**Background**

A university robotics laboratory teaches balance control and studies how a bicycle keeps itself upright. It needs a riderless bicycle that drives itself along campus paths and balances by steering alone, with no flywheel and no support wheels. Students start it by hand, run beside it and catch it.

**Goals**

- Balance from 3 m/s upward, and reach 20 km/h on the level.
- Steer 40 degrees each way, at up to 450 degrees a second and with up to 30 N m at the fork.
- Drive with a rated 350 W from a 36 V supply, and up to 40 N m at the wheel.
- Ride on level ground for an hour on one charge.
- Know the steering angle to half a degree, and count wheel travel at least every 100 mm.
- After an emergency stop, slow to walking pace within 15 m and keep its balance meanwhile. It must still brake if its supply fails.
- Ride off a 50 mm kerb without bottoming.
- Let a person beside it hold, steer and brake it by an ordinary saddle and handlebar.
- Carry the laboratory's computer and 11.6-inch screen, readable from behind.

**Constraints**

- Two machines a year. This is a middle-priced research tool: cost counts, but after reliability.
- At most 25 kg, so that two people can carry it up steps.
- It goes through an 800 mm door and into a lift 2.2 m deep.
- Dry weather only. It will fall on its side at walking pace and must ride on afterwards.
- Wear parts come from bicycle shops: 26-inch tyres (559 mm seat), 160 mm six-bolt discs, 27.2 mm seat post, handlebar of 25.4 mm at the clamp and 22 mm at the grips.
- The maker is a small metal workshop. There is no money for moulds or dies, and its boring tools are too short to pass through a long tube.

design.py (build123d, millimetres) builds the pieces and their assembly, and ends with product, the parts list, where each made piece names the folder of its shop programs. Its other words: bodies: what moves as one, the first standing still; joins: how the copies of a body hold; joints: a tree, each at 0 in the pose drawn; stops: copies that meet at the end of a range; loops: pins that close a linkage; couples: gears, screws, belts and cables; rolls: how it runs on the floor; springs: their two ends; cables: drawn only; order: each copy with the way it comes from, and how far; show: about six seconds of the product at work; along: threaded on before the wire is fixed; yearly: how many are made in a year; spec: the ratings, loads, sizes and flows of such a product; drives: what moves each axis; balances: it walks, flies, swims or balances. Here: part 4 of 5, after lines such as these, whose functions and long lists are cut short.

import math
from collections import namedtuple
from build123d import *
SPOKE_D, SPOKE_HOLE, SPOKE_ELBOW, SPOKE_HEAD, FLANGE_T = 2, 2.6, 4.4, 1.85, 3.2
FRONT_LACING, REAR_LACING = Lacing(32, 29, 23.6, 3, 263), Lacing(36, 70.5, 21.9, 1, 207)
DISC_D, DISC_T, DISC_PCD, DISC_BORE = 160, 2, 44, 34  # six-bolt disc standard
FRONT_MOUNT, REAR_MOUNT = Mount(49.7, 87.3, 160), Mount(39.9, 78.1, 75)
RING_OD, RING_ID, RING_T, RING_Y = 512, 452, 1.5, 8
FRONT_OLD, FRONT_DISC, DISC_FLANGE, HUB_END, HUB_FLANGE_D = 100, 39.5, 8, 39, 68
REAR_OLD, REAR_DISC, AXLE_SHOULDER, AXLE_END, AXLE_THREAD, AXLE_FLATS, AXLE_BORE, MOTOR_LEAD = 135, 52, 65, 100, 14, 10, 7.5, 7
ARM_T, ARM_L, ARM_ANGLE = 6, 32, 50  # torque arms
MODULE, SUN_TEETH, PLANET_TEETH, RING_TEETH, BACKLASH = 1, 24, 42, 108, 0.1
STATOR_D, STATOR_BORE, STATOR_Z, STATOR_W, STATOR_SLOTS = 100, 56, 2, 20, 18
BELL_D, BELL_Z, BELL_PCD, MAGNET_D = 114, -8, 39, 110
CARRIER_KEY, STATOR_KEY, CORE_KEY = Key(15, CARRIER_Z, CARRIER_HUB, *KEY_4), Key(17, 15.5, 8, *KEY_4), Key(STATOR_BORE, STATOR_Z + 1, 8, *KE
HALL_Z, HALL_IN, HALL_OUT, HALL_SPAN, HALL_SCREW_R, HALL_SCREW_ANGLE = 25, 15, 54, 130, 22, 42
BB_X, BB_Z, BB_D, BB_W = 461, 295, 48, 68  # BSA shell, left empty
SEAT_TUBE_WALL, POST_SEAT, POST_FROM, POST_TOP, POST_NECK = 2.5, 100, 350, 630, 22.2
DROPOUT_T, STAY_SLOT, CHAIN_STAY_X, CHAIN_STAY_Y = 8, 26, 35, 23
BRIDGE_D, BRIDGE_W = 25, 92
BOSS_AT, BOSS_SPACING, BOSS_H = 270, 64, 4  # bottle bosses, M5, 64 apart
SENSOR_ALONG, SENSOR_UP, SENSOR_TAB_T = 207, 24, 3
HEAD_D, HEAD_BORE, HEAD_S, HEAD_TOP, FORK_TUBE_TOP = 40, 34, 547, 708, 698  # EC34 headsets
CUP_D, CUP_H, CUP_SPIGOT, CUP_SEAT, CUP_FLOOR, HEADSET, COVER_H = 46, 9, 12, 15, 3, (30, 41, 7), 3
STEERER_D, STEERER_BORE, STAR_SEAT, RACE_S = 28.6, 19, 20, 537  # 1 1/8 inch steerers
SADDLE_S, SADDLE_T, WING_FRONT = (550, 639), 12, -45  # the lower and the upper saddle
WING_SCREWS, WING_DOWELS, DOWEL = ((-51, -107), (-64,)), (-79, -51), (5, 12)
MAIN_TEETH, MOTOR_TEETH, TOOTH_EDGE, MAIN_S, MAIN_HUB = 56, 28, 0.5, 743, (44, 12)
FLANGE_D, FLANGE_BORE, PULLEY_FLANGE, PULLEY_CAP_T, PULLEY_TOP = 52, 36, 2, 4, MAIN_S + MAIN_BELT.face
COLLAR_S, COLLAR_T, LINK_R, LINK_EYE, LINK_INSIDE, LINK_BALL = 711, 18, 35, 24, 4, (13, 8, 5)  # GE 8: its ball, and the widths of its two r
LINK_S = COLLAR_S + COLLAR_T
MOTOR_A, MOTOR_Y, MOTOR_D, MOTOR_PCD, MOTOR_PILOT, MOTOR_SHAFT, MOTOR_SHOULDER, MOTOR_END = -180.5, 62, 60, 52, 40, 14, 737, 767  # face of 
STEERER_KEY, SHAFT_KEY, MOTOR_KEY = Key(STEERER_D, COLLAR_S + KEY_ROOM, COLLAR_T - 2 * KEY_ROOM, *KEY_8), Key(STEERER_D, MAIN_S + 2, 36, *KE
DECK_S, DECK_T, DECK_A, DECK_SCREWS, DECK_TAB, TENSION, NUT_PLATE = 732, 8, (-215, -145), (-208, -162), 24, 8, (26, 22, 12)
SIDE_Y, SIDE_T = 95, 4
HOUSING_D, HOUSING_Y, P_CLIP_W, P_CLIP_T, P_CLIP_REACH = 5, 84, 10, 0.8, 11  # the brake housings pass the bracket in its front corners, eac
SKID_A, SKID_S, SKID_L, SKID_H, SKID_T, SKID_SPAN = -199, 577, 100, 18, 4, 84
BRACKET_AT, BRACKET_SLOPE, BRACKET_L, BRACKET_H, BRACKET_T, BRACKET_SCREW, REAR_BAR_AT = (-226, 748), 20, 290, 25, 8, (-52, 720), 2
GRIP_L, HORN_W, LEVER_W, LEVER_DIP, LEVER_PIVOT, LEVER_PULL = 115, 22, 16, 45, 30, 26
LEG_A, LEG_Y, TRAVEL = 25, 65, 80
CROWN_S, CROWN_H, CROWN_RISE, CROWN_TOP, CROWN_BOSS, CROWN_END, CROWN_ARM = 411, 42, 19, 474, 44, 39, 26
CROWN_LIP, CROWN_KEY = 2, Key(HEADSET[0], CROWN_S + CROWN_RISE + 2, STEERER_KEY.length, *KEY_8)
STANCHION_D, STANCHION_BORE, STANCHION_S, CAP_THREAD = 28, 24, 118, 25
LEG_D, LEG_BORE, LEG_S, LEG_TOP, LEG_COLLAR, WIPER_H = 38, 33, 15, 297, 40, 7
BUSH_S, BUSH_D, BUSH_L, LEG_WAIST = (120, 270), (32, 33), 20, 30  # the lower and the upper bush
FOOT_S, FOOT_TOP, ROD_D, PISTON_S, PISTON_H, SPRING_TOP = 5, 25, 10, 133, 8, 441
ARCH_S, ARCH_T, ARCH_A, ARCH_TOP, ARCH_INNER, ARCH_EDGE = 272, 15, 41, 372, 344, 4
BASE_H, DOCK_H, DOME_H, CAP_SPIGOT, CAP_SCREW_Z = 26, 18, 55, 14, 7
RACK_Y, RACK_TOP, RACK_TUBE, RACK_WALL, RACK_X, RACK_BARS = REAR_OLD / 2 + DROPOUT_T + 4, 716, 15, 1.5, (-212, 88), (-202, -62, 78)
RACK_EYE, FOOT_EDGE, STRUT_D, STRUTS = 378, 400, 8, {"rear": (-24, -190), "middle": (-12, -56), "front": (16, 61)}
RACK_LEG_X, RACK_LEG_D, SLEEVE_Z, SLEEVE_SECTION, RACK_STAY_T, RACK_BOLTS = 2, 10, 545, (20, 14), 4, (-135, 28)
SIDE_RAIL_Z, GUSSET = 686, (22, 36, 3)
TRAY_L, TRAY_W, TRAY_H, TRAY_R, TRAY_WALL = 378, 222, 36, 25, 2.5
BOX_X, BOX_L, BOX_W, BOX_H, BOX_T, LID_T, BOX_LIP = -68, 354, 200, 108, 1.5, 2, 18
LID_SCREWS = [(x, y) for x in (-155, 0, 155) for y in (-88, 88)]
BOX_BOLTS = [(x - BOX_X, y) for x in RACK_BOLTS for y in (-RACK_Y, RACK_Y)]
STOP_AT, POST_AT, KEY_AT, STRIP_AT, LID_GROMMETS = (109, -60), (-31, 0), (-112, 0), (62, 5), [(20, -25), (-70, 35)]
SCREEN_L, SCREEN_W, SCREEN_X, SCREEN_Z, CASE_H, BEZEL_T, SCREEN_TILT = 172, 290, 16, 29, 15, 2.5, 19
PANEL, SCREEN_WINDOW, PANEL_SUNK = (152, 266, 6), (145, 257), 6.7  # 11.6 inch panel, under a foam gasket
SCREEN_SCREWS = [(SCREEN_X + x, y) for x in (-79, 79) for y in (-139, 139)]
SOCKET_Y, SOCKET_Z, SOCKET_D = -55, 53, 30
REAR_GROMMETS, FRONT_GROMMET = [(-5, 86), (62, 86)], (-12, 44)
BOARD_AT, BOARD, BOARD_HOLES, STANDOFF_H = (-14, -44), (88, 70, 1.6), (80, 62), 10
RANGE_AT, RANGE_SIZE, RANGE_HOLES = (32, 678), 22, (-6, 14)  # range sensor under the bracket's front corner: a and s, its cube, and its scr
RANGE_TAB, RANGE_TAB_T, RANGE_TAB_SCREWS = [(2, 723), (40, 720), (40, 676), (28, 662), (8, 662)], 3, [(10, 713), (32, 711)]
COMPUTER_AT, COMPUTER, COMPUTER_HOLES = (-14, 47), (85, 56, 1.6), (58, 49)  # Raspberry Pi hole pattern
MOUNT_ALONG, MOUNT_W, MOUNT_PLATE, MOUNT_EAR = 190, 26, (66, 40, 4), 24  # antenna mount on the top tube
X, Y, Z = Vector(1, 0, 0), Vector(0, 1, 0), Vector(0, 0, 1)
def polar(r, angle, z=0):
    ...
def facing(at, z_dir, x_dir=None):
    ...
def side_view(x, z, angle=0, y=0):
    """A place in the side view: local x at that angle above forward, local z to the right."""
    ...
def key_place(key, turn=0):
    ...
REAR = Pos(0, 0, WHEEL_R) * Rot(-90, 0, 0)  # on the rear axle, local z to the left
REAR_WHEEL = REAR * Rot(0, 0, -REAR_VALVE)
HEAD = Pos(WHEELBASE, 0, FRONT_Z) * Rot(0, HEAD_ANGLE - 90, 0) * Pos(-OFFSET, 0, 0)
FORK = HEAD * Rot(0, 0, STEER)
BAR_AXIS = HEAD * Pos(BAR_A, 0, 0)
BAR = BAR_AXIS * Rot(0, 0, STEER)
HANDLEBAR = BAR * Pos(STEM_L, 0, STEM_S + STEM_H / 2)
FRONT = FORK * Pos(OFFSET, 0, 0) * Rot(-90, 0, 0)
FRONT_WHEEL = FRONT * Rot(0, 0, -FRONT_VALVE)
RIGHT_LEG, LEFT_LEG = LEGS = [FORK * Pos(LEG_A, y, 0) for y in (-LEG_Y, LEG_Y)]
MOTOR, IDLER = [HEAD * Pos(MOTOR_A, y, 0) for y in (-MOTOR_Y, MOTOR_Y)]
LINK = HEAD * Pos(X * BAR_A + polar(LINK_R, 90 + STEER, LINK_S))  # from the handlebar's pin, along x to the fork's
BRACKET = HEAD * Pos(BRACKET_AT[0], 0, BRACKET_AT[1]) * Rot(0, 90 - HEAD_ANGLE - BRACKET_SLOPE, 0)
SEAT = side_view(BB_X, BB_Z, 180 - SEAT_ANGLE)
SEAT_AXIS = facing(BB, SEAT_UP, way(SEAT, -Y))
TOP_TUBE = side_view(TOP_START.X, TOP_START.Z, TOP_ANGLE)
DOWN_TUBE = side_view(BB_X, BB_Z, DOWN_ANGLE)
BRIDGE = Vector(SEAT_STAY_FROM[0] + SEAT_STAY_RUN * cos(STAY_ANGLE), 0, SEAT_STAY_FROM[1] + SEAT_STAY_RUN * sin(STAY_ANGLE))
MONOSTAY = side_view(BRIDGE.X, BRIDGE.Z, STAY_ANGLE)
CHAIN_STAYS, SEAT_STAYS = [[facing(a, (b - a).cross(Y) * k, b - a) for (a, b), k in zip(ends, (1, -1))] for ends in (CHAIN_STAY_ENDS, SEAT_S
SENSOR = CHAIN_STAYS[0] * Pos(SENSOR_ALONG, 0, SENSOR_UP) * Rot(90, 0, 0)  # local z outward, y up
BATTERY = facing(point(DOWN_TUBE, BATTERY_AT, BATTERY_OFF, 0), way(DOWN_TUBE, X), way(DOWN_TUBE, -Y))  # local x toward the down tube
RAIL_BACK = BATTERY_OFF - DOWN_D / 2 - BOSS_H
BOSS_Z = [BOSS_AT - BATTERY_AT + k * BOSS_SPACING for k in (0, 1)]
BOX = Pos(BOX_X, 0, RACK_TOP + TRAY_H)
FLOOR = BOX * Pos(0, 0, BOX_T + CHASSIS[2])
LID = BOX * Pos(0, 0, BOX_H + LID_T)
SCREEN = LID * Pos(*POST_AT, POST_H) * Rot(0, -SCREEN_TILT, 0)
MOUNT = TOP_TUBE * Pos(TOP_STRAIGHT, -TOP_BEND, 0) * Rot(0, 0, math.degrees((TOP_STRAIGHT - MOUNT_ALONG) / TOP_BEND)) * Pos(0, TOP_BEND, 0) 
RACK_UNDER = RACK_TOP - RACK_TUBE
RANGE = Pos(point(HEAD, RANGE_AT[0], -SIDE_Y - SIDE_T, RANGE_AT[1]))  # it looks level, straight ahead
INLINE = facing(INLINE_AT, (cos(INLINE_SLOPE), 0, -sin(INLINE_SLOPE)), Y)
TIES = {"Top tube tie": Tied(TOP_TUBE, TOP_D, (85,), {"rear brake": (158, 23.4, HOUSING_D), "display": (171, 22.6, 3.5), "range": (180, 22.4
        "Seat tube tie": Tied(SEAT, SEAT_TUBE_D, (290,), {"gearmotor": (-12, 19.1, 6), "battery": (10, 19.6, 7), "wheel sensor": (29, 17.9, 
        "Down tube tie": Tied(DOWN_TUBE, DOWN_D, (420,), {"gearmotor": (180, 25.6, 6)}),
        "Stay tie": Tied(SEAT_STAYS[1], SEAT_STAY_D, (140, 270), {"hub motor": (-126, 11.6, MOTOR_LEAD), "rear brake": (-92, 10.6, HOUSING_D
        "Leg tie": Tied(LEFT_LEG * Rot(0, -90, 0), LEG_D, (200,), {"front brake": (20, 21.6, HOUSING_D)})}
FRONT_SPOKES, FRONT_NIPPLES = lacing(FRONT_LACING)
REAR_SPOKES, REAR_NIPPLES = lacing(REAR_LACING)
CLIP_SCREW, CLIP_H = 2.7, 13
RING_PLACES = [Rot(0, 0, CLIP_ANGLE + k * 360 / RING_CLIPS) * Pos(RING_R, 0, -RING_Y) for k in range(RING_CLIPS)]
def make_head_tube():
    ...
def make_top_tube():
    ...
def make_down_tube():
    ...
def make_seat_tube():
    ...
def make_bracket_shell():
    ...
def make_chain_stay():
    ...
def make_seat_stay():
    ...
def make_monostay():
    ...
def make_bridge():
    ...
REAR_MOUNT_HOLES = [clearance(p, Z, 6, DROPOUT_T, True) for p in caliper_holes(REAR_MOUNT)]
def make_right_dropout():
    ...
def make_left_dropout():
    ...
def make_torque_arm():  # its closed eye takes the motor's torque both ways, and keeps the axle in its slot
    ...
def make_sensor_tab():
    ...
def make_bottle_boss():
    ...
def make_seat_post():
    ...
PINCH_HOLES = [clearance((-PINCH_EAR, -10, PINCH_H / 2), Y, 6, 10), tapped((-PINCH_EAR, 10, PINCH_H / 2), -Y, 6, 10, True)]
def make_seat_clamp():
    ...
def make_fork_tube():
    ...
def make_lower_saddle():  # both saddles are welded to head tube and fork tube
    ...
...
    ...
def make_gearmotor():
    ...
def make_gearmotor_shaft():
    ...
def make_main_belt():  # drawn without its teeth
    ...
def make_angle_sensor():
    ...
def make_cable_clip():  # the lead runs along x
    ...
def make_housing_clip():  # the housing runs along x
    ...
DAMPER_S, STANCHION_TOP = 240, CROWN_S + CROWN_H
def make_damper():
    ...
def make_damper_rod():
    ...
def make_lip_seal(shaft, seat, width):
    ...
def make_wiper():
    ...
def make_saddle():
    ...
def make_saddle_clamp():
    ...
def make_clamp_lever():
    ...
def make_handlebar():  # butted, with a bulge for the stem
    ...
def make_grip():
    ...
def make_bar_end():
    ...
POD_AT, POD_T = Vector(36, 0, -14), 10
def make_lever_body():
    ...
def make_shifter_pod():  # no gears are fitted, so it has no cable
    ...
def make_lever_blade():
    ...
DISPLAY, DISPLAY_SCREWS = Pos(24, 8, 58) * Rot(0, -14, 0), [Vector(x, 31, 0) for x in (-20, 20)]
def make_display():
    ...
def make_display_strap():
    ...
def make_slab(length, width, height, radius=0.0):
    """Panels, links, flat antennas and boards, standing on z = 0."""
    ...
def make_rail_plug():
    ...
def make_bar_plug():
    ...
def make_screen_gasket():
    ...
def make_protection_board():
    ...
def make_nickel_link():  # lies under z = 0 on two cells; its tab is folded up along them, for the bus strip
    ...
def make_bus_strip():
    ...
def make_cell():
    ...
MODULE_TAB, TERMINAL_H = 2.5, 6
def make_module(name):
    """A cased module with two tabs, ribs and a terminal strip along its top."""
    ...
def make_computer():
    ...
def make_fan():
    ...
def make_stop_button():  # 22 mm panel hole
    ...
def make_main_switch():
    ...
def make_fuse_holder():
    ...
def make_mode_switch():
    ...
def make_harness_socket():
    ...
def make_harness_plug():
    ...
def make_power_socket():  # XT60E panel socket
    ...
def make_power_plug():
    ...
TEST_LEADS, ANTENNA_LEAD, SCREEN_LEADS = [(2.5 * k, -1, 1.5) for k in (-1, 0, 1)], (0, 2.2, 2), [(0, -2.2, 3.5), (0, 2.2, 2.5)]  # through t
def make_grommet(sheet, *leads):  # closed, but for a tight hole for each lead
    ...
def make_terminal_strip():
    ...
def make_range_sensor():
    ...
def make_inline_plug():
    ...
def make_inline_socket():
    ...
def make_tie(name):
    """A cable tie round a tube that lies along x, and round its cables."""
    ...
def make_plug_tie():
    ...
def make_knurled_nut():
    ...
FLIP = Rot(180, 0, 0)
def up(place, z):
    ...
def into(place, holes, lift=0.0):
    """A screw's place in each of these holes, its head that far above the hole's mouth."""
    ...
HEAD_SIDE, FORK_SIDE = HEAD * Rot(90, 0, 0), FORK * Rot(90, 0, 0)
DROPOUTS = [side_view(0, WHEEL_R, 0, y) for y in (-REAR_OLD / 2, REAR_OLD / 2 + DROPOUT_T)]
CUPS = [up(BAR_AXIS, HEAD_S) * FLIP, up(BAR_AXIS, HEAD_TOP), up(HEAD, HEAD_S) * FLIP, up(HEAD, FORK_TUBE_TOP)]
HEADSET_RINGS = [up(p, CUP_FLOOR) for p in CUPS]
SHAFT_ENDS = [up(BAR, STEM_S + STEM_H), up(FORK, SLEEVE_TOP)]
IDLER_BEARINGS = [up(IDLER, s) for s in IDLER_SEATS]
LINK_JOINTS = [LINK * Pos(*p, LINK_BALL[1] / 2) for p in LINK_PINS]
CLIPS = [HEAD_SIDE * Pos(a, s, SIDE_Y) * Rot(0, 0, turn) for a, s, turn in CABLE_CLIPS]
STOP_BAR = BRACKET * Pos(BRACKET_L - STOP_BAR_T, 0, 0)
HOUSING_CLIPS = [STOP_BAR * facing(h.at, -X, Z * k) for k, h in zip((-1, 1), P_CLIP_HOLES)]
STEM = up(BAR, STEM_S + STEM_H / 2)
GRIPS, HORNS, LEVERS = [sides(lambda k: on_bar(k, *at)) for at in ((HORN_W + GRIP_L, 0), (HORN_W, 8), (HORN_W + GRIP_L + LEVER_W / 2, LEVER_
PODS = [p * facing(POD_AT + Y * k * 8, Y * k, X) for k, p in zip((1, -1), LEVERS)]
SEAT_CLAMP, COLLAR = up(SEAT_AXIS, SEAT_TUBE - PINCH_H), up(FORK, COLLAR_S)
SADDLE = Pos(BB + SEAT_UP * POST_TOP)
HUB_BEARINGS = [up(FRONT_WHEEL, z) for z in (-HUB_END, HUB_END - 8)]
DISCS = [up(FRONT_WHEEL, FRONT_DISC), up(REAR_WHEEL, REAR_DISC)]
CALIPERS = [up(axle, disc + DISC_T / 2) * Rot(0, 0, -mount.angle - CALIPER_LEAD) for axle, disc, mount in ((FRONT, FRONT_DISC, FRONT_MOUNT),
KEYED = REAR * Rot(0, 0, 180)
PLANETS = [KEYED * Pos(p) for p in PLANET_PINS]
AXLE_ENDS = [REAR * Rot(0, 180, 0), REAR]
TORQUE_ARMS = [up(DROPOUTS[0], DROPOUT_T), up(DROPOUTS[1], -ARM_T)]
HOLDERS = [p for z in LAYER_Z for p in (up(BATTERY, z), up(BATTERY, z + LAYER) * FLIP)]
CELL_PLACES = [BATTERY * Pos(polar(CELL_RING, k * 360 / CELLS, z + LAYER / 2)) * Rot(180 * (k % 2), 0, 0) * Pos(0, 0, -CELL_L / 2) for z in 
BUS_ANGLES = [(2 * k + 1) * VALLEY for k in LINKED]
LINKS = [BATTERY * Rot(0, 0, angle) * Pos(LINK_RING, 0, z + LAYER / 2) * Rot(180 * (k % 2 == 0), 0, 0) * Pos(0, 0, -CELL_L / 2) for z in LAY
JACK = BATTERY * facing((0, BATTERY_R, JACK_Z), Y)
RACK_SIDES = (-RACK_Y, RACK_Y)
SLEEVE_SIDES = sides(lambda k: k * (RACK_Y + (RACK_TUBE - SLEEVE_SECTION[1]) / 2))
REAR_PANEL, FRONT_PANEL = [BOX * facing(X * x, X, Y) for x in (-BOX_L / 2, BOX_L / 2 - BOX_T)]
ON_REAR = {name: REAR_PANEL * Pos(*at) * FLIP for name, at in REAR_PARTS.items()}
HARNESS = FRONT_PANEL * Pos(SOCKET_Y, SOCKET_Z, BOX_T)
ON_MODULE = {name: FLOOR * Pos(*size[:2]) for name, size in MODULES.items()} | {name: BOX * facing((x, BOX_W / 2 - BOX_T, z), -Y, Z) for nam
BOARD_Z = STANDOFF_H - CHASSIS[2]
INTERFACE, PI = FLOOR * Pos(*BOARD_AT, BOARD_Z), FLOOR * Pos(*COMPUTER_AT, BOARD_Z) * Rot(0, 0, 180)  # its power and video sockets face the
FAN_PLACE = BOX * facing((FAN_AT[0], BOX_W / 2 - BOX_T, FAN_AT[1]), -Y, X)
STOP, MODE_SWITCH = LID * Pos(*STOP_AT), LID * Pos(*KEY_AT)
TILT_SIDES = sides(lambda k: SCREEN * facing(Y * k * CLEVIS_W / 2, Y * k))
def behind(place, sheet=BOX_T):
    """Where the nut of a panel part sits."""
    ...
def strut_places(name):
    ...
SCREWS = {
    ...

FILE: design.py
    "Stop screw": ("ISO4762 M8x12", into(STOP_BAR, STOP_HOLES)),
    "Housing clip screw": ("ISO7380 M4x10", into(STOP_BAR, P_CLIP_HOLES, 2 * P_CLIP_T)),
    "Range tab screw": ("ISO7380 M4x10", [HEAD * facing((a, RANGE_TAB_T - BRACKET_Y, s), Y) for a, s in RANGE_TAB_SCREWS]),
    "Range sensor screw": ("ISO7380 M3x25", [RANGE * facing(p - Y * RANGE_SIZE, -Y) for p in RANGE_SCREWS]),
    "Stem pinch screw": ("ISO4762 M5x20", into(STEM, STEM_HOLES[4:6])),
    "Face plate screw": ("ISO4762 M5x30", into(HANDLEBAR, FACE_HOLES)),
    "Pod screw": ("ISO7380 M4x20", [up(p, POD_T) for p in PODS]),
    "Display screw": ("TAPPING 2.9x13", [HANDLEBAR * Pos(p - Z * 4) * FLIP for p in DISPLAY_SCREWS]),
    "Spring seat screw": ("ISO4762 M6x20", [up(RIGHT_LEG, PISTON_S + PISTON_H)]),
    "Foot screw": ("ISO4762 M6x30", [up(leg, FOOT_S) * FLIP for leg in LEGS]),
    "Disc screw": ("ISO7380 M5x10", [disc * Pos(p + Z * DISC_T) for disc in DISCS for p in DISC_BOLTS]),
    "Caliper screw": ("ISO10642 M6x16", into(up(FORK_SIDE, FORK_TAB_Z), FORK_TAB_HOLES) + into(DROPOUTS[1], REAR_MOUNT_HOLES)),
    "Torque arm screw": ("ISO7380 M6x16", [REAR * facing(polar(ARM_L, -ARM_ANGLE, k * AXLE_NUT), Z * k) for k in (-1, 1)]),
    "Ring screw": ("TAPPING 2.9x13", [REAR_WHEEL * p * Pos(0, CLIP_SCREW, -RING_T) * FLIP for p in RING_PLACES]),
    "Cover screw": ("ISO7380 M4x12", into(REAR_WHEEL, COVER_HOLES[:6])),
    "Bell screw": ("ISO10642 M4x8", into(REAR, BELL_HOLES)),
    "Hall board screw": ("ISO7380 M3x6", [REAR * Pos(p + Z * (HALL_Z + BOARD[2])) for p in HALL_SCREWS]),
    "Battery screw": ("TAPPING 2.9x9.5", into(BATTERY, BATTERY_HOLES)),
    "Protection board screw": ("TAPPING 2.9x16", [BATTERY * Pos(0, k * BMS_SCREW_Y, CORE_TOP + BMS[2]) for k in (-1, 1)]),
    "Rail screw": ("ISO10642 M5x25", into(BATTERY, RAIL_HOLES[:2])),
    "Dock screw": ("ISO7380 M5x16", into(BATTERY, RAIL_HOLES[2:], 6)),
    "Rack screw": ("ISO7380 M5x14", [facing((0, k * (RACK_Y + STRUT_D / 2), RACK_EYE), Y * k) for k in (-1, 1)]),
    "Rack stay screw": ("ISO7380 M5x12", [facing(BRIDGE + Y * k * (BRIDGE_W / 2 + RACK_STAY_T), Y * k) for k in (-1, 1)]),
    "Box bolt": ("ISO4762 M5x50", [FLOOR * Pos(*p) for p in BOX_BOLTS]),
    "Module screw": ("ISO7380 M3x6", [FLOOR * Pos(*p, MODULE_TAB) for p in MODULE_SCREWS]),
    "Wall screw": ("ISO7380 M3x10", [BOX * facing((x, BOX_W / 2, z), Y) for x, z in WALL_SCREWS]),
    "Board screw": ("ISO7380 M3x6", [FLOOR * Pos(*p, BOARD_Z + BOARD[2]) for p in BOARD_POSTS]),
    "Computer screw": ("ISO7380 M2.5x6", [FLOOR * Pos(*p, BOARD_Z + COMPUTER[2]) for p in COMPUTER_POSTS]),
    "Fan screw": ("ISO7380 M4x10", [BOX * facing((x, BOX_W / 2, z), Y) for x, z in FAN_SCREWS]),
    "Socket screw": ("ISO7380 M3x10", into(REAR_PANEL, SOCKET_HOLES, 3)),
    "Strip screw": ("ISO7380 M3x10", [LID * Pos(*p, 3) for p in STRIP_SCREWS]),
    "Lid screw": ("ISO7380 M4x6", [LID * Pos(*p) for p in LID_SCREWS]),
    "Post screw": ("TAPPING 4.2x19", [LID * Pos(p - Z * (LID_T + POST_PLATE[1])) * FLIP for p in POST_SCREWS]),
    "Tilt screw": ("ISO4762 M6x40", [up(TILT_SIDES[0], 1.6)]),
    "Bezel screw": ("TAPPING 2.9x9.5", [SCREEN * Pos(*p, CASE_TOP + BEZEL_T) for p in SCREEN_SCREWS]),
    "Mount screw": ("TAPPING 2.9x16", [MOUNT * Pos(0, k * MOUNT_EAR, -8) * FLIP for k in (-1, 1)]),
}


def at(places, piece):
    return [place * piece for place in places]


def screws(name):
    return at(SCREWS[name][1], make_screw(SCREWS[name][0]))


def ties(name):
    return at([TIES[name].place * Pos(along, 0, 0) for along in TIES[name].along], make_tie(name))


if __name__ == "__main__":
    assembly = Compound(children=[
        side_view(BB_X, BB_Z) * make_bracket_shell(),  # Bracket shell-1
        SEAT * make_seat_tube(),  # Seat tube-1
        DOWN_TUBE * make_down_tube(),  # Down tube-1
        TOP_TUBE * make_top_tube(),  # Top tube-1
        up(BAR_AXIS, HEAD_S) * make_head_tube(),  # Head tube-1
        *at(CHAIN_STAYS, make_chain_stay()),  # Chain stay
        *at(SEAT_STAYS, make_seat_stay()),  # Seat stay
        MONOSTAY * make_monostay(),  # Monostay-1
        MONOSTAY * make_bridge(),  # Bridge-1
        DROPOUTS[0] * make_right_dropout(),  # Right dropout-1
        DROPOUTS[1] * make_left_dropout(),  # Left dropout-1
        up(SENSOR, -SENSOR_TAB_T / 2) * make_sensor_tab(),  # Sensor tab-1
        *at([BATTERY * facing((RAIL_BACK + BOSS_H, 0, z), -X) for z in BOSS_Z], make_bottle_boss()),  # Bottle boss
        up(SEAT_AXIS, POST_FROM) * make_seat_post(),  # Seat post-1
        SEAT_CLAMP * make_seat_clamp(),  # Seat clamp-1
        SEAT_CLAMP * facing(PINCH_HOLES[0].at, -Y, X) * make_clamp_lever(),  # Clamp lever-1
        SADDLE * make_saddle(),  # Saddle-1
        SADDLE * make_saddle_clamp(),  # Saddle clamp-1
        MOUNT * make_antenna_mount(),  # Antenna mount-1
        MOUNT * make_mount_strap(),  # Mount strap-1
        up(MOUNT, MOUNT_TOP) * make_slab(56, 30, 2, 3),  # Antenna-1
        *screws("Mount screw"),  # Mount screw

        up(HEAD, HEAD_S) * make_fork_tube(),  # Fork tube-1
        up(HEAD, SADDLE_S[0]) * make_lower_saddle(),  # Lower saddle-1
        up(HEAD, SADDLE_S[1]) * make_clamp_saddle(),  # Clamp saddle-1
        *at(CUPS, make_headset_cup()),  # Headset cup
        *at(HEADSET_RINGS, make_headset_ring(False)),  # Headset outer ring
        *at(HEADSET_RINGS, make_headset_ring(True)),  # Headset inner ring
        *at([up(p, HEADSET[2]) for p in HEADSET_RINGS[1::2]], make_dust_cover()),  # Dust cover
        BAR * make_handlebar_shaft(),  # Handlebar shaft-1
        BAR * key_place(SHAFT_KEY) * make_key(SHAFT_KEY),  # Shaft key-1
        BAR * make_magnet_plug(),  # Magnet plug-1
        up(BAR, MAGNET_S) * turned((0, 0), (3, 0, 0.3), (3, 3, 0.3), (0, 3)),  # Sensor magnet-1
        BAR_AXIS * make_sensor_holder(),  # Sensor holder-1
        *screws("Holder screw"),  # Holder screw
        BAR_AXIS * make_angle_sensor(),  # Angle sensor-1
        *screws("Angle sensor screw"),  # Angle sensor screw
        FORK * make_steerer(),  # Steerer-1
        *at([FORK * key_place(key) for key in (STEERER_KEY, CROWN_KEY)], make_key(STEERER_KEY)),  # Steerer key
        COLLAR * make_stop_collar(),  # Stop collar-1
        *screws("Steerer clamp screw"),  # Steerer clamp screw
        up(FORK, LINK_S) * make_steerer_sleeve(),  # Steerer sleeve-1
        up(LINK_JOINTS[0], -LINK_BALL[2] / 2) * make_steering_link(),  # Steering link-1
        *at(LINK_JOINTS, make_link_ring(False)),  # Link outer ring
        *at(LINK_JOINTS, make_link_ring(True)),  # Link inner ring
        up(LINK, LINK_BALL[1]) * make_link_spacer(),  # Link spacer-1
        *screws("Link screw"),  # Link screw
        up(BAR, BAR_STACK_S) * make_pulley_spacer(),  # Pulley spacer-1
        up(BAR, MAIN_S) * make_main_pulley(),  # Main pulley-1
        *screws("Main set screw"),  # Main set screw
        up(HEAD, MAIN_S + 1) * make_main_belt(),  # Main belt-1
        up(BAR, PULLEY_TOP + MAIN_HUB[1]) * make_stem_spacer(),  # Stem spacer-1
        *at([up(p, -26) for p in SHAFT_ENDS], make_ring(6, STAR_SEAT, 12)),  # Star nut
        *at(SHAFT_ENDS, make_top_cap()),  # Top cap
        *screws("Top cap screw"),  # Top cap screw
        up(HEAD, DECK_S) * make_deck(),  # Deck-1
        MOTOR * make_gearmotor(),  # Gearmotor-1
        MOTOR * make_gearmotor_shaft(),  # Gearmotor shaft-1
        *screws("Gearmotor screw"),  # Gearmotor screw
        MOTOR * key_place(MOTOR_KEY) * make_key(MOTOR_KEY),  # Pulley key-1
        up(MOTOR, MAIN_S) * make_motor_pulley(),  # Motor pulley-1
        *screws("Motor set screw"),  # Motor set screw
        up(MOTOR, PULLEY_TOP) * make_pulley_cap(),  # Pulley cap-1
        *screws("Pulley screw"),  # Pulley screw
        *at([up(p, MAIN_S - PULLEY_FLANGE) for p in (MOTOR, IDLER)], make_pulley_flange()),  # Pulley flange
        IDLER * make_idler_shaft(),  # Idler shaft-1
        up(IDLER, MAIN_S) * make_idler_pulley(),  # Idler pulley-1
        *at(IDLER_BEARINGS, make_outer_ring("6902")),  # Idler outer ring
        *at(IDLER_BEARINGS, make_inner_ring("6902")),  # Idler inner ring
        IDLER * make_idler_sleeve(),  # Idler sleeve-1
        up(IDLER, PULLEY_TOP) * make_idler_cap(),  # Idler cap-1
        up(IDLER, DECK_S - NUT_PLATE[2]) * make_nut_plate(),  # Nut plate-1
        *screws("Idler screw"),  # Idler screw
        *screws("Draw screw"),  # Draw screw
        up(HEAD_SIDE, SIDE_Y) * make_side_plate(),  # Side plate-1
        up(HEAD_SIDE, -BRACKET_Y) * make_left_side_plate(),  # Left side plate-1
        *at([HEAD * facing((a, k * BRACKET_Y, s), Y * -k) for k in (-1, 1) for a, s in PLATE_DOWELS], turned((0, 0), (DOWEL[0] / 2, 0, 0.5), (DOWEL[0] / 2, DOWEL[1], 0.5), (0, DOWEL[1]))),  # Dowel
        *at(CLIPS, make_cable_clip()),  # Cable clip
        *screws("Clip screw"),  # Clip screw
        *screws("Side plate screw"),  # Side plate screw
        *at([HEAD_SIDE * Pos(SKID_A, SKID_S, z) for z in (BRACKET_Y, -BRACKET_Y - SKID_T)], make_skid_bar()),  # Skid bar
        *screws("Skid screw"),  # Skid screw
        BRACKET * Pos(0, -BRACKET_Y - BRACKET_T / 2, 0) * make_right_bracket_bar(),  # Right bracket bar-1
        BRACKET * Pos(0, BRACKET_Y + BRACKET_T / 2, 0) * make_left_bracket_bar(),  # Left bracket bar-1
        BRACKET * Pos(REAR_BAR_AT, 0, 0) * make_rear_cross_bar(),  # Rear cross bar-1
        STOP_BAR * make_front_cross_bar(),  # Front cross bar-1
        *at(into(STOP_BAR, BUFFER_HOLES), turned((0, -12), (3, -12), (3, 0), (10, 0), (10, 10, 1), (0, 10))),  # Buffer
        *screws("Stop screw"),  # Stop screw
        *at(HOUSING_CLIPS, make_housing_clip()),  # Housing clip
        *screws("Housing clip screw"),  # Housing clip screw
        *screws("Rear bar screw"),  # Rear bar screw
        *screws("Front bar screw"),  # Front bar screw
        *screws("Deck screw"),  # Deck screw
        *screws("Bracket screw"),  # Bracket screw
        up(HEAD_SIDE, BRACKET_Y - RANGE_TAB_T) * make_range_tab(),  # Range tab-1
        *screws("Range tab screw"),  # Range tab screw
        RANGE * make_range_sensor(),  # Range sensor-1
        *screws("Range sensor screw"),  # Range sensor screw

        STEM * make_stem(),  # Stem-1
        *screws("Stem pinch screw"),  # Stem pinch screw
        HANDLEBAR * make_handlebar(),  # Handlebar-1
        HANDLEBAR * make_face_plate(),  # Face plate-1
        *screws("Face plate screw"),  # Face plate screw
        *at(LEVERS, make_lever_body()),  # Lever body
        *at(LEVERS, make_lever_blade()),  # Lever blade
        *at(PODS, make_shifter_pod()),  # Shifter pod
        *screws("Pod screw"),  # Pod screw
        *at(GRIPS, make_grip()),  # Grip
        *at(HORNS, make_bar_end()),  # Bar end
        *at([up(p, HORN_W) for p in HORNS], make_bar_plug()),  # Bar plug
        HANDLEBAR * make_display(),  # Display-1
        HANDLEBAR * DISPLAY * make_slab(70, 54, 1, 5),  # Display glass-1
        HANDLEBAR * make_display_strap(),  # Display strap-1
        *screws("Display screw"),  # Display screw

        up(FORK, CROWN_S) * make_crown(),  # Crown-1
        *at([up(leg, STANCHION_S) for leg in LEGS], make_stanchion()),  # Stanchion
        up(RIGHT_LEG, STANCHION_TOP) * make_spring_cap(),  # Spring cap-1
        up(RIGHT_LEG, STANCHION_S) * FLIP * make_rod_guide(),  # Rod guide-1
        up(RIGHT_LEG, FOOT_TOP) * make_spring_rod(),  # Spring rod-1
        up(RIGHT_LEG, PISTON_S) * make_spring_seat(),  # Spring seat-1
        *screws("Spring seat screw"),  # Spring seat screw
        up(RIGHT_LEG, PISTON_S + PISTON_H) * make_fork_spring(),  # Fork spring-1
        up(RIGHT_LEG, STANCHION_S + GUIDE_L) * make_ring(ROD_D - 0.4, 22, PISTON_S - STANCHION_S - GUIDE_L),  # Top bumper-1
        up(RIGHT_LEG, FOOT_TOP) * make_ring(ROD_D - 0.4, 22, STANCHION_S - GUIDE_HEAD - TRAVEL - FOOT_TOP),  # Bottom bumper-1
        LEFT_LEG * make_damper(),  # Damper-1
        LEFT_LEG * make_damper_rod(),  # Damper rod-1
        *at(LEGS, make_lower_leg()),  # Lower leg
        *at(LEGS, make_leg_foot()),  # Leg foot
        *at([up(leg, BUSH_S[0]) for leg in LEGS], make_ring(STANCHION_D + 0.1, BUSH_D[0], BUSH_L)),  # Lower bush
        *at([up(leg, BUSH_S[1]) for leg in LEGS], make_ring(STANCHION_D + 0.1, BUSH_D[1], BUSH_L)),  # Leg bush
        *at([up(leg, LEG_TOP) for leg in LEGS], make_wiper()),  # Wiper
        *screws("Foot screw"),  # Foot screw
        FORK * facing(X * ARCH_A, X, Y) * make_arch(),  # Arch-1
        up(FORK_SIDE, FORK_DROPOUT_Z[-1]) * make_right_fork_dropout(),  # Right fork dropout-1
        up(FORK_SIDE, FORK_DROPOUT_Z[1]) * make_left_fork_dropout(),  # Left fork dropout-1
        up(FORK_SIDE, FORK_TAB_Z) * make_caliper_tab(),  # Caliper tab-1

        FRONT_WHEEL * make_front_hub(),  # Front hub-1
        FRONT * make_front_axle(),  # Front axle-1
        *at(HUB_BEARINGS, make_outer_ring("6001")),  # Hub outer ring
        *at(HUB_BEARINGS, make_inner_ring("6001")),  # Hub inner ring
        *at([up(FRONT * FLIP, HUB_END), up(FRONT, HUB_END)], make_hub_end_cap()),  # Hub end cap
        FRONT * make_through_bolt(),  # Through bolt-1
        up(FRONT, FRONT_OLD / 2 + DROPOUT_T) * turned((4.5, 0), (9, 0), (8, 12, 2), (4.5, 12)),  # Through bolt nut-1
        FRONT_WHEEL * make_front_rim(),  # Front rim-1
        *at([FRONT_WHEEL * p for p in FRONT_SPOKES], make_spoke(FRONT_LACING)),  # Front spoke
        REAR_WHEEL * make_rear_rim(),  # Rear rim-1
        *at([REAR_WHEEL * p for p in REAR_SPOKES], make_spoke(REAR_LACING)),  # Rear spoke
        *at([FRONT_WHEEL * p for p in FRONT_NIPPLES] + [REAR_WHEEL * p for p in REAR_NIPPLES], make_nipple()),  # Nipple
        *at([FRONT_WHEEL, REAR_WHEEL], make_rim_tape()),  # Rim tape
        *at([FRONT_WHEEL, REAR_WHEEL], make_inner_tube()),  # Inner tube
        *at([FRONT_WHEEL, REAR_WHEEL], make_tyre()),  # Tyre
        *at(DISCS, make_brake_disc()),  # Brake disc
        *screws("Disc screw"),  # Disc screw
        CALIPERS[0] * make_caliper(FRONT_MOUNT),  # Caliper-1
        CALIPERS[1] * make_caliper(REAR_MOUNT),  # Rear caliper-1
        *screws("Caliper screw"),  # Caliper screw
        up(REAR_WHEEL, -RING_Y - RING_T) * make_speed_ring(),  # Speed ring-1
        *at([REAR_WHEEL * p for p in RING_PLACES], make_ring_clip()),  # Ring clip
        *screws("Ring screw"),  # Ring screw
        SENSOR * turned((0, -34), (6, -34, 0.5), (6, 16, 0.5), (0, 16)),  # Wheel sensor-1
        *at([up(SENSOR * FLIP, SENSOR_TAB_T / 2), up(SENSOR, SENSOR_TAB_T / 2)], make_nut(12, 18, 6)),  # Sensor nut

        REAR * make_motor_axle(),  # Motor axle-1
        *at([KEYED * key_place(key) for key in (STATOR_KEY, CORE_KEY)], make_key(STATOR_KEY)),  # Stator key
        KEYED * make_stator_hub(),  # Stator hub-1
        KEYED * make_stator(),  # Stator-1
        *at([REAR * Rot(0, 0, k * 360 / STATOR_SLOTS) for k in range(STATOR_SLOTS)], make_coil()),  # Coil
        up(REAR, HALL_Z) * make_hall_board(),  # Hall board-1
        *screws("Hall board screw"),  # Hall board screw
        REAR * make_rotor_bell(),  # Rotor bell-1
        REAR * make_rotor_hub(),  # Rotor hub-1
        *screws("Bell screw"),  # Bell screw
        up(REAR, STATOR_Z) * make_ring(STATOR_D + 1, MAGNET_D, STATOR_W),  # Magnet ring-1
        *at([up(REAR, z) for z in (0, 7)], make_outer_ring("6902")),  # Rotor outer ring
        *at([up(REAR, z) for z in (0, 7)], make_inner_ring("6902")),  # Rotor inner ring
        REAR * make_sun_gear(),  # Sun gear-1
        REAR * make_rotor_spacer(),  # Rotor spacer-1
        *at([up(REAR, CARRIER_CLIP + 0.05), up(IDLER, IDLER_CLIP + 0.05)], make_clip(14.3, 18.7, 1, 2)),  # Circlip

        *at([REAR * key_place(CARRIER_KEY, turn) for turn in (180, 0)], make_key(CARRIER_KEY)),  # Carrier key
        KEYED * make_planet_carrier(),  # Planet carrier-1
        *at(PLANETS, make_planet_pin()),  # Planet pin
        *at([p * Rot(0, 0, 180 / PLANET_TEETH) for p in PLANETS], make_planet_gear()),  # Planet gear
        *at([up(p, PLANET_SEAT) for p in PLANETS], make_outer_ring("608")),  # Planet outer ring
        *at([up(p, PLANET_SEAT) for p in PLANETS], make_inner_ring("608")),  # Planet inner ring
        *at([up(p, PIN_GROOVE + 0.03) for p in PLANETS], make_clip(7, 14, 0.9, 5.8)),  # Planet clip
        REAR * make_ring_gear(),  # Ring gear-1
        REAR_WHEEL * make_motor_shell(),  # Motor shell-1
        up(REAR, SHELL_BEARING) * make_outer_ring("6002"),  # Shell outer ring-1
        up(REAR, SHELL_BEARING) * make_inner_ring("6002"),  # Shell inner ring-1
        up(REAR, SHELL_END) * make_lip_seal(15, 26, 7),  # Shell seal-1
        REAR_WHEEL * make_motor_cover(),  # Motor cover-1
        up(REAR, COVER_BEARING) * make_outer_ring("6003"),  # Cover outer ring-1
        up(REAR, COVER_BEARING) * make_inner_ring("6003"),  # Cover inner ring-1
        up(REAR, REAR_DISC - 5) * make_lip_seal(17, 28, 5),  # Cover seal-1
        *screws("Cover screw"),  # Cover screw
        *at([up(p, AXLE_SHOULDER) for p in AXLE_ENDS], make_axle_washer()),  # Axle washer
        *at(TORQUE_ARMS, make_torque_arm()),  # Torque arm
        *screws("Torque arm screw"),  # Torque arm screw
        *at([up(p, AXLE_NUT) for p in AXLE_ENDS], make_axle_nut()),  # Axle nut
        REAR * make_axle_boot(),  # Axle boot-1

        BATTERY * make_battery_rail(),  # Battery rail-1
        *screws("Rail screw"),  # Rail screw
        BATTERY * make_battery_dock(),  # Battery dock-1
        up(BATTERY, DOCK_FLOOR) * turned((0, -16), (PLUG_D / 2 - 0.1, -16, 1), (PLUG_D / 2 - 0.1, 0), (6, 0), (6, PLUG_H, 1), (0, PLUG_H)),  # Dock plug-1
        *screws("Dock screw"),  # Dock screw
        BATTERY * make_battery_shell(),  # Battery shell-1
        BATTERY * make_battery_base(),  # Battery base-1
        up(BATTERY, -BASE_H - SPIGOT_H) * turned((6, 0), (PLUG_D / 2 - 0.1, 0), (PLUG_D / 2 - 0.1, 11), (13, 11), (13, 14), (0, 14), (0, 7.5), (6, 7.5)),  # Battery socket-1
        BATTERY * make_battery_dome(),  # Battery dome-1
        JACK * turned((0, -13), (3.25, -13), (3.25, -8), (4, -8), (4, 0), (5, 0), (5, 2), (2.8, 2), (2.8, -6), (0, -6)),  # Charge jack-1
        up(JACK, -4) * FLIP * make_nut(8, 13, 4),  # Jack nut-1
        *screws("Battery screw"),  # Battery screw
        *at(HOLDERS, make_cell_holder()),  # Cell holder
        *at(CELL_PLACES, make_cell()),  # Cell
        *at(LINKS, make_nickel_link()),  # Nickel link
        *at([BATTERY * Rot(0, 0, angle) for angle in BUS_ANGLES], make_bus_strip()),  # Bus strip
        *at([BATTERY * Pos(k * PAD_R, 0, CORE_TOP) for k in (-1, 1)], make_slab(5, 16, PAD_T)),  # Stack pad
        up(BATTERY, CORE_TOP) * make_protection_board(),  # Protection board-1
        *screws("Protection board screw"),  # Protection board screw

        *at([Pos(0, y, RACK_TOP - RACK_TUBE / 2) for y in RACK_SIDES], make_rack_rail()),  # Rack rail
        *at([Pos(x, -RACK_BAR_L / 2, RACK_TOP - RACK_TUBE / 2) * Rot(0, 0, 90) for x in RACK_BARS], make_rack_bar()),  # Rack bar
        *at(strut_places("rear"), make_rear_strut()),  # Rear strut
        *at(strut_places("middle"), make_middle_strut()),  # Middle strut
        *at(strut_places("front"), make_front_strut()),  # Front strut
        *at([side_view(RACK_LEG_X, FOOT_EDGE, 90, k * (RACK_Y + (RACK_LEG_D - STRUT_D) / 2)) for k in (-1, 1)], make_rack_leg()),  # Rack leg
        *at([side_view(RACK_LEG_X, SLEEVE_Z, 90, y) for y in SLEEVE_SIDES], make_leg_sleeve()),  # Leg sleeve
        *at([side_view(0, SIDE_RAIL_Z, 0, y) for y in SLEEVE_SIDES], make_side_rail()),  # Side rail
        *at([side_view(0, RACK_UNDER, 0, y) for y in (-RACK_Y - STRUT_D / 2, RACK_Y + STRUT_D / 2 + GUSSET[2])], make_rack_gusset()),  # Rack gusset
        *at([side_view(0, RACK_EYE, 0, y + STRUT_D / 2) for y in RACK_SIDES], make_rack_foot()),  # Rack foot
        *at([side_view(BRIDGE.X, BRIDGE.Z, 0, y) for y in (-BRIDGE_W / 2, BRIDGE_W / 2 + RACK_STAY_T)], make_rack_stay()),  # Rack stay
        *at([facing((x, y, RACK_TOP - RACK_TUBE / 2), X * k, Y) for x, k in zip(RACK_X, (-1, 1)) for y in RACK_SIDES], make_rail_plug()),  # Rail plug
        *screws("Rack screw"),  # Rack screw
        *screws("Rack stay screw"),  # Rack stay screw
        Pos(BOX_X, 0, RACK_TOP) * make_tray(),  # Tray-1
        BOX * make_box_body(),  # Box body-1
        REAR_PANEL * make_rear_panel(),  # Rear panel-1
        FRONT_PANEL * make_front_panel(),  # Front panel-1
        *at([BOX * Pos(*p, BOX_H - BOX_T) * FLIP for p in LID_SCREWS], turned((2, -0.9), (2.7, -0.9), (2.7, 0), (3.95, 0), (3.95, 2), (2, 2))),  # Clinch nut
        up(BOX, BOX_T) * make_chassis(),  # Chassis-1
        *screws("Box bolt"),  # Box bolt
        *at([BOX * Pos(*p, -TRAY_H) for p in BOX_BOLTS], make_ring(5, RIVET_NUT_D, 11, -11)),  # Rivet nut
        *at([BOX * Pos(*p, BOX_T) for p in BOARD_POSTS], make_ring(3, STANDOFF_D, STANDOFF_H)),  # Board standoff
        *at([BOX * Pos(*p, BOX_T) for p in COMPUTER_POSTS], make_ring(2.5, STANDOFF_D, STANDOFF_H)),  # Computer standoff
        INTERFACE * make_interface_board(),  # Interface board-1
        *screws("Board screw"),  # Board screw
        PI * make_computer(),  # Computer-1
        *screws("Computer screw"),  # Computer screw
        ON_MODULE["hub controller"] * make_module("hub controller"),  # Hub controller-1
        ON_MODULE["steering driver"] * make_module("steering driver"),  # Steering driver-1
        ON_MODULE["converter 12 V"] * make_module("converter 12 V"),  # Converter 12 V-1
        ON_MODULE["converter 5 V"] * make_module("converter 5 V"),  # Converter 5 V-1
        ON_MODULE["contactor"] * make_module("contactor"),  # Contactor-1
        ON_MODULE["receiver"] * make_module("receiver"),  # Receiver-1
        ON_MODULE["inertial sensor"] * make_module("inertial sensor"),  # Inertial sensor-1
        *screws("Module screw"),  # Module screw
        ON_MODULE["brake relay"] * make_module("brake relay"),  # Brake relay-1
        ON_MODULE["brake resistor"] * make_module("brake resistor"),  # Brake resistor-1
        ON_MODULE["steering relay"] * make_module("steering relay"),  # Steering relay-1
        ON_MODULE["fuse block"] * make_module("fuse block"),  # Fuse block-1
        *screws("Wall screw"),  # Wall screw
        *at([behind(p, BOX_T + MODULE_TAB) for p in SCREWS["Wall screw"][1]], make_nut(3, 5.5, 4)),  # Wall nut
        FAN_PLACE * make_fan(),  # Fan-1
        *screws("Fan screw"),  # Fan screw
        ON_REAR["switch"] * make_main_switch(),  # Main switch-1
        STOP * make_stop_button(),  # Stop button-1
        *at([behind(ON_REAR["switch"]), behind(STOP, LID_T)], make_nut(SWITCH_D, 27, 4)),  # Switch nut
        ON_REAR["fuse"] * make_fuse_holder(),  # Fuse holder-1
        behind(ON_REAR["fuse"]) * make_nut(FUSE_D, 20, 4),  # Fuse nut-1
        ON_REAR["socket"] * make_power_socket(),  # Power socket-1
        ON_REAR["socket"] * make_power_plug(),  # Power plug-1
        *screws("Socket screw"),  # Socket screw
        *at([REAR_PANEL * Pos(h.at + Z * BOX_T) for h in SOCKET_HOLES], make_nut(3, 5.5, 4)),  # Socket nut
        HARNESS * make_harness_socket(),  # Harness socket-1
        behind(HARNESS) * make_nut(SOCKET_D, 36, 5),  # Harness nut-1
        HARNESS * make_harness_plug(),  # Harness plug-1
        LID * Pos(*LID_GROMMETS[0], -LID_T) * make_grommet(LID_T, *TEST_LEADS, ANTENNA_LEAD),  # Grommet-1
        LID * Pos(*LID_GROMMETS[1], -LID_T) * make_grommet(LID_T, *SCREEN_LEADS),  # Twin grommet-1
        *at([REAR_PANEL * Pos(*p) for p in REAR_GROMMETS], make_grommet(BOX_T, (0, 0, 3.5))),  # Rear lead grip
        FRONT_PANEL * Pos(*FRONT_GROMMET) * make_grommet(BOX_T, (0, 0, MOTOR_LEAD)),  # Front lead grip-1
        up(LID, -LID_T) * make_lid(),  # Lid-1
        *screws("Lid screw"),  # Lid screw
        MODE_SWITCH * make_mode_switch(),  # Mode switch-1
        MODE_SWITCH * turned((0, 26), (6, 26), (11, 32), (4, 46), (0, 46)),  # Mode switch cap-1
        behind(MODE_SWITCH, LID_T) * make_nut(12, 18, 6),  # Mode switch nut-1
        LID * Pos(*STRIP_AT) * make_terminal_strip(),  # Terminal strip-1
        *screws("Strip screw"),  # Strip screw
        *at([behind(LID * Pos(*p), LID_T) for p in STRIP_SCREWS], make_nut(3, 5.5, 4)),  # Strip nut
        behind(LID * Pos(*POST_AT), LID_T) * make_post_plate(),  # Post plate-1
        LID * Pos(*POST_AT) * make_screen_post(),  # Screen post-1
        *screws("Post screw"),  # Post screw
        SCREEN * make_screen_case(),  # Screen case-1
        SCREEN * Pos(SCREEN_X, 0, CASE_TOP - PANEL_SUNK) * make_slab(*PANEL),  # Screen panel-1
        SCREEN * Pos(SCREEN_X, 0, CASE_TOP - 1) * make_screen_gasket(),  # Screen gasket-1
        up(SCREEN, CASE_TOP) * make_screen_bezel(),  # Screen bezel-1
        *screws("Bezel screw"),  # Bezel screw
        *screws("Tilt screw"),  # Tilt screw
        *at(TILT_SIDES, make_ring(6.4, 12, 1.6)),  # Tilt washer
        up(TILT_SIDES[1], 1.6) * make_knurled_nut(),  # Tilt nut-1

        INLINE * make_inline_plug(),  # Inline plug-1
        INLINE * make_inline_socket(),  # Inline socket-1
        up(INLINE, 22) * make_plug_tie(),  # Plug tie-1
        *ties("Top tube tie"),  # Top tube tie
        *ties("Seat tube tie"),  # Seat tube tie
        *ties("Down tube tie"),  # Down tube tie
        *ties("Stay tie"),  # Stay tie
        *ties("Leg tie"),  # Leg tie
    ])


# ---------------------------------------------------------------- product
ALU, SHEET, HARD_ALU, PRINTED = "aluminium 6061-T6", "aluminium 5052-H32", "aluminium 7075-T6", "PA12"
BLACK, ANODISED, BRIGHT, GREY, BLACK_PLASTIC = "black paint", "black anodised", "aluminium", "#9a989c paint", "black plastic"


def made(material, finish, *names, **more):
    return {name: {"folder": name.lower().replace(" ", "_"), "material": material, "finish": finish, **more} for name in names}


def unit(name, finish, material, grams, *threads, **more):
    return {"bought": name, "finish": finish, "material": material, "grams": grams, **({"threads": list(threads)} if threads else {}), **more}


def thread(male, d, pitch, start, end):
    start, end = [Z * p if isinstance(p, (int, float)) else Vector(p) for p in (start, end)]
    return {"male": male, "d": d, "pitch": pitch, "from": start, "to": end}


def bearing(name, size):
    return {f"{name} {ring} ring": {"bought": f"BEARING {size}"} for ring in ("inner", "outer")}


def spoke(wheel):
    ends = [(x, 0, -SPOKE_ELBOW) for x in (wheel.length - 14, wheel.length)]
    return unit(f"J-bend spoke 2.0 x {wheel.length}", "blackened steel", "stainless steel 304", round(wheel.length / 40, 1), thread(True, SPOKE_D, 0.45, *ends), flexible=True)


def panel_nut(d, pitch, height, grams):
    return unit(f"panel nut M{d}x{pitch}", "zinc steel", "steel", grams, thread(False, d, pitch, 0, height))


GEARMOTOR = "brushless servo gearmotor 36 V 150 W 3000 rpm, size 60 planetary gearbox 20:1 for 900 N radial load, with encoder"
HUB_KIT = "frameless outer-rotor brushless motor 36 V 350 W, 18 slots, 20 poles"
LEVER, DAMPER, SEAT_UNIT, LCD, TOGGLE = "brake lever with cut-off switch for 22 bar", "sealed fork damper cartridge, 80 travel", "saddle with clamp for 22.2 post", "handlebar display 5 V with clamp", "toggle switch M12 with cap"
HEADSET_UNIT, INLINE_UNIT = "sealed angular-contact headset bearing 30 x 41 x 7", "keyed inline motor connector, 9 pins, 45 A"
LINK_UNIT, HUB_BEARING = "spherical plain bearing GE 8 C, PTFE-lined", "sealed ball bearing 6001-2RS, 12 x 28 x 8"
PIECES = {
    **made(ALU, BLACK, "Bracket shell", "Seat tube", "Down tube", "Top tube", "Head tube", "Chain stay", "Seat stay", "Monostay", "Bridge", "Right dropout", "Left dropout", "Sensor tab", "Bottle boss",
           "Lower saddle", "Clamp saddle", "Crown", "Lower leg", "Leg foot", "Right fork dropout", "Left fork dropout", "Caliper tab",
           "Rack rail", "Rack bar", "Rear strut", "Middle strut", "Front strut", "Rack leg", "Leg sleeve", "Side rail", "Rack gusset", "Rack foot", "Rack stay"),
    **made(ALU, ANODISED, "Seat post", "Seat clamp", "Stem", "Face plate", "Front hub", "Hub end cap", "Motor shell", "Motor cover", "Idler pulley", "Pulley flange", "Stem spacer", "Deck", "Nut plate"),
    **made(ALU, GREY, "Fork tube", "Arch"),
    **made(ALU, "#626068 paint", "Skid bar"),
    **made(ALU, BRIGHT, "Headset cup", "Dust cover", "Steerer sleeve", "Top cap", "Pulley cap", "Idler cap", "Idler sleeve", "Pulley spacer", "Magnet plug", "Right bracket bar", "Left bracket bar", "Rear cross bar", "Front cross bar",
           "Range tab", "Spring seat", "Stator hub", "Rotor bell", "Battery shell", "Battery rail"),
    **made(HARD_ALU, BRIGHT, "Steerer", "Handlebar shaft", "Front axle", "Spring rod"),
    **made(HARD_ALU, ANODISED, "Stop collar", "Steering link", "Main pulley", "Motor pulley"),
    **{name: unit(f"finished double-wall rim 559, 25 wide, {wheel.count} holes, effective diameter 542, for Schrader valve", ANODISED, "aluminium", 585)
       for name, wheel in (("Front rim", FRONT_LACING), ("Rear rim", REAR_LACING))},
    **made(SHEET, ANODISED, "Speed ring"),
    **made(SHEET, BLACK, "Side plate", "Left side plate", "Box body", "Front panel", "Rear panel"),
    **made(SHEET, BRIGHT, "Lid", "Post plate", "Chassis", "Screen bezel"),
    **made("stainless steel 420", "stainless steel", "Brake disc"),
    **made("alloy steel 42CrMo4", "steel", "Rotor hub", "Rotor spacer", "Sun gear", "Planet gear", "Ring gear", "Planet carrier", "Planet pin"),
    **made("alloy steel 42CrMo4", "zinc steel", "Idler shaft", "Link spacer"),
    **made("steel C45", "zinc steel", "Torque arm"),
    **made("alloy steel 42CrMo4", "zinc steel", "Motor axle", threads=[thread(True, AXLE_THREAD, 1.5, k * AXLE_SHOULDER, k * AXLE_END) for k in (-1, 1)]),
    **made("alloy steel 42CrMo4", "chrome", "Stanchion", threads=[thread(False, CAP_THREAD, 1, a, b) for a, b in ((0, CAP_THREAD_L), (STANCHION_L - CAP_THREAD_L, STANCHION_L))]),
    **made(ALU, ANODISED, "Spring cap", threads=[thread(True, CAP_THREAD, 1, 0, -SPRING_CAP_L)]),
    **made("brass C360", "brass", "Rod guide", threads=[thread(True, CAP_THREAD, 1, 0, -GUIDE_L)]),
    **made("spring steel", "steel", "Fork spring"),
    **made(PRINTED, BLACK_PLASTIC, "Ring clip", "Sensor holder", "Battery base", "Battery dome", "Battery dock", "Cell holder", "Screen post", "Screen case", "Antenna mount", "Mount strap"),
    **made(PRINTED, "#5e5a64 plastic", "Tray"),
    **made("FR4", "green", "Interface board", "Hall board"),
    **{name: {"bought": standard} for name, (standard, _) in SCREWS.items()},
    **bearing("Idler", 6902), **bearing("Rotor", 6902), **bearing("Planet", 608), **bearing("Shell", 6002), **bearing("Cover", 6003),
    "Hub outer ring": unit(HUB_BEARING, "steel", "steel", 15), "Hub inner ring": unit(HUB_BEARING, "steel", "steel", 7),
    "Headset outer ring": unit(HEADSET_UNIT, "steel", "steel", 16), "Headset inner ring": unit(HEADSET_UNIT, "steel", "steel", 9),
    "Link outer ring": unit(LINK_UNIT, "steel", "steel", 4), "Link inner ring": unit(LINK_UNIT, "steel", "steel", 3), "Dowel": {"bought": f"ISO2338 {DOWEL[0]}x{DOWEL[1]}"},
    **{name: unit(f"parallel key DIN 6885 {key.width}x{key.height}x{key.length}", "steel", "steel", round(key.width * key.height * key.length / 135, 1)) for name, key in
       (("Shaft key", SHAFT_KEY), ("Steerer key", STEERER_KEY), ("Pulley key", MOTOR_KEY), ("Stator key", STATOR_KEY), ("Carrier key", CARRIER_KEY))},
    "Socket nut": {"bought": "ISO10511 M3"}, "Strip nut": {"bought": "ISO10511 M3"}, "Wall nut": {"bought": "ISO10511 M3"}, "Sensor nut": {"bought": "ISO4035 M12x1"}, "Mode switch nut": {"bought": "ISO4035 M12x1"},
    "Axle nut": {"bought": f"ISO10511 M{AXLE_THREAD}x1.5"},
    "Tilt washer": {"bought": "ISO7089 M6"}, "Tilt nut": {"bought": "DIN466 M6"}, "Jack nut": {"bought": "ISO4035 M8x1"}, "Clinch nut": {"bought": "CLINCH M4"},
    "Board standoff": {"bought": "STANDOFF M3x10"}, "Computer standoff": {"bought": "STANDOFF M2.5x10"}, "Planet clip": {"bought": "DIN6799 7"},
    "Sensor magnet": unit("encoder magnet N35 6 x 3, diametrically magnetised", "steel", "steel", 0.6), "Cell": unit("lithium-ion cell 18650, 3.6 V 3 Ah", "green plastic", "steel DC01", 45), "Charge jack": {"bought": "JACK 5.5x2.1"},
    "Circlip": unit("circlip DIN 471 15x1", "blackened steel", "spring steel", 0.7, flexible=True),
    "Rivet nut": unit("flush rivet nut M5 x 11", "zinc steel", "steel", 2, thread(False, 5, 0.8, 0, -11)),
    "Rail plug": unit("ribbed plug for 15 x 15 tube", BLACK_PLASTIC, "LDPE", 1), "Bar plug": unit("ribbed plug for 22 x 2 tube", BLACK_PLASTIC, "LDPE", 3),
    "Screen gasket": unit("foam tape 1 mm", "black rubber", "foam", 1), "Stack pad": unit("foam tape 2 mm", "black rubber", "foam", 0.1),
    "Star nut": unit("star nut M6 for 20 bore", "zinc steel", "steel", 8, thread(False, 6, 1, 0, 12)),
    "Clamp lever": unit("quick-release seat bolt M6 with cam lever", BLACK, "steel", 35, thread(True, 6, 1, 0, -20)),
    "Saddle": unit(SEAT_UNIT, "#2a2a30 plastic", "PP", 330), "Saddle clamp": unit(SEAT_UNIT, "blackened steel", "steel", 110),
    "Antenna": unit("adhesive patch antenna 2.4 GHz", BLACK_PLASTIC, "ABS", 6),
    "Main belt": unit("high-power toothed belt HTD 580-5M-25", "black rubber", "rubber", 55),
    "Gearmotor": unit(GEARMOTOR, BLACK, "steel", 1550, *[thread(False, 5, 0.8, p + Z * DECK_S, p + Z * (DECK_S - 11)) for p in MOTOR_BOLTS]),
    "Gearmotor shaft": unit(GEARMOTOR, "steel", "steel", 80, thread(False, 5, 0.8, MOTOR_END, MOTOR_END - 15)),
    "Cable clip": unit("screw-on clip for 2 mm cable, M4", BLACK_PLASTIC, "PA6", 1, thread(False, 4, 0.7, 0, -8)),
    "Housing clip": unit(f"steel P-clip for {HOUSING_D} mm cable, M4", "zinc steel", "steel", 3),
    "Angle sensor": unit("absolute magnetic angle encoder 5 V, 14 bit", BLACK_PLASTIC, "ABS", 14),
    "Buffer": unit("rubber buffer 20 x 10 with M6 stud", "black rubber", "rubber", 10, thread(True, 6, 1, 0, -12)),
    "Lever body": unit(LEVER, BLACK, "aluminium", 60, thread(False, 4, 0.7, POD_AT - Y * 8, POD_AT + Y * 8)), "Lever blade": unit(LEVER, BRIGHT, "aluminium", 30),
    "Shifter pod": unit("shifter pod for that lever", BRIGHT, "aluminium", 10),
    "Handlebar": unit("butted riser handlebar 620 wide, 25.4 clamp, 7075, to ISO 4210", ANODISED, "aluminium", 240),
    "Grip": unit("handlebar grip for 22 bar", "#34343a rubber", "rubber", 55), "Bar end": unit("bar end with clamp for 22 bar", "#34343a paint", "aluminium", 70),
    "Display": unit(LCD, BLACK_PLASTIC, "ABS", 80), "Display glass": unit(LCD, "#d8dae0 plastic", "glass", 10), "Display strap": unit("display clamp strap for 25.4 bar", BLACK_PLASTIC, "PA6", 4),
    "Top bumper": unit("elastomer bumper 22 x 10 x 5", "black rubber", "rubber", 2), "Bottom bumper": unit("elastomer bumper 22 x 10 x 10", "black rubber", "rubber", 3),
    **{name: unit(f"PTFE-lined fork bush {STANCHION_D} x {d} x {BUSH_L}, greased", "#8a8478 paint", "aluminium", 12) for name, d in zip(("Lower bush", "Leg bush"), BUSH_D)},
    "Damper": unit(DAMPER, BLACK, "aluminium", 140, thread(True, CAP_THREAD, 1, SPRING_TOP, STANCHION_TOP)), "Damper rod": unit(DAMPER, "steel", "aluminium", 50, thread(False, 6, 1, FOOT_TOP, FOOT_TOP + 14)),
    "Wiper": unit("fork wiper seal 28 x 33", "black rubber", "rubber NBR", 3),
    "Through bolt": unit("quick-release through bolt 9 x 100", "blackened steel", "steel", 75, thread(True, THROUGH_BOLT, 1, FRONT_OLD / 2, FRONT_OLD / 2 + DROPOUT_T + 11)),
    "Through bolt nut": unit("through bolt nut M9x1", "blackened steel", "steel", 10, thread(False, THROUGH_BOLT, 1, 0, 12)),
    "Front spoke": spoke(FRONT_LACING), "Rear spoke": spoke(REAR_LACING),
    "Nipple": unit("spoke nipple 2.0 x 14", "blackened steel", "brass", 1, thread(False, SPOKE_D, 0.45, -12, 2)),
    "Rim tape": unit("rim tape 559 x 12", "black rubber", "rubber", 12), "Inner tube": unit("inner tube 26 x 2.0, Schrader valve", "black rubber", "rubber", 160),
    "Tyre": unit("tyre 50-559", "black rubber", "rubber", 620),
    **{name: unit(f"cable disc brake caliper with IS 2000 {end} adapter", BLACK, "aluminium", 170, *[thread(False, 6, 1, p, p - Z * 12) for p in caliper_ears(mount)])
       for name, end, mount in (("Caliper", "front", FRONT_MOUNT), ("Rear caliper", "rear", REAR_MOUNT))},
    "Wheel sensor": unit("photoelectric sensor M12, 5 V, background suppression, 2 to 10 mm", "steel", "brass", 30, thread(True, 12, 1, -34, 16)),
    "Stator": unit(HUB_KIT, "steel", "steel", 420), "Coil": unit(HUB_KIT, "copper", "copper", 15), "Magnet ring": unit("magnet ring rotor 110 x 101 x 20 for that motor", "steel", "steel", 230),
    "Shell seal": unit("lip seal 15 x 26 x 7", "black rubber", "rubber NBR", 3), "Cover seal": unit("lip seal 17 x 28 x 5", "black rubber", "rubber NBR", 3),
    "Axle washer": unit("hardened axle washer 14 x 10 x 24", "zinc steel", "steel", 6),
    "Axle boot": unit("rubber nut cap with cable sleeve", "black rubber", "rubber", 4),
    "Dock plug": unit("battery dock plug 2 pole 30 A", BLACK_PLASTIC, "PA6", 12), "Battery socket": unit("battery socket 2 pole 30 A", BLACK_PLASTIC, "PA6", 12),
    "Nickel link": unit("nickel cell link 25 x 8 x 0.3 with side tab", "steel", "steel DC01", 0.6, flexible=True), "Bus strip": unit("nickel strip 6 x 0.3, cut to length", "steel", "steel DC01", 3, flexible=True),
    "Protection board": unit("BMS protection board 10S 36 V 30 A with thermistor and 40 A fuse", "green", "FR4", 28),
    "Computer": unit("single-board computer 5 V 6 W", "green", "FR4", 45),
    "Hub controller": unit("brushless motor controller 36 V, 15 A supply, 35 A phase", BRIGHT, "aluminium", 210), "Steering driver": unit("brushless servo driver 36 V, 10 A peak", BLACK, "aluminium", 170),
    "Converter 12 V": unit("DC-DC converter 36 V to 12 V 3 A", BRIGHT, "aluminium", 60), "Converter 5 V": unit("DC-DC converter 36 V to 5 V 5 A", BRIGHT, "aluminium", 60),
    "Contactor": unit("contactor relay 48 V 40 A, coil 12 V", BLACK_PLASTIC, "PA6", 55), "Receiver": unit("radio receiver 2.4 GHz 5 V, serial output", BLACK_PLASTIC, "ABS", 15),
    "Brake relay": unit("three-pole change-over relay 48 V 40 A, coil 12 V", BLACK_PLASTIC, "PA6", 60), "Brake resistor": unit("braking resistor 3 x 0.47 ohm, 50 W, 1 kJ a stop, aluminium case", BRIGHT, "aluminium", 50),
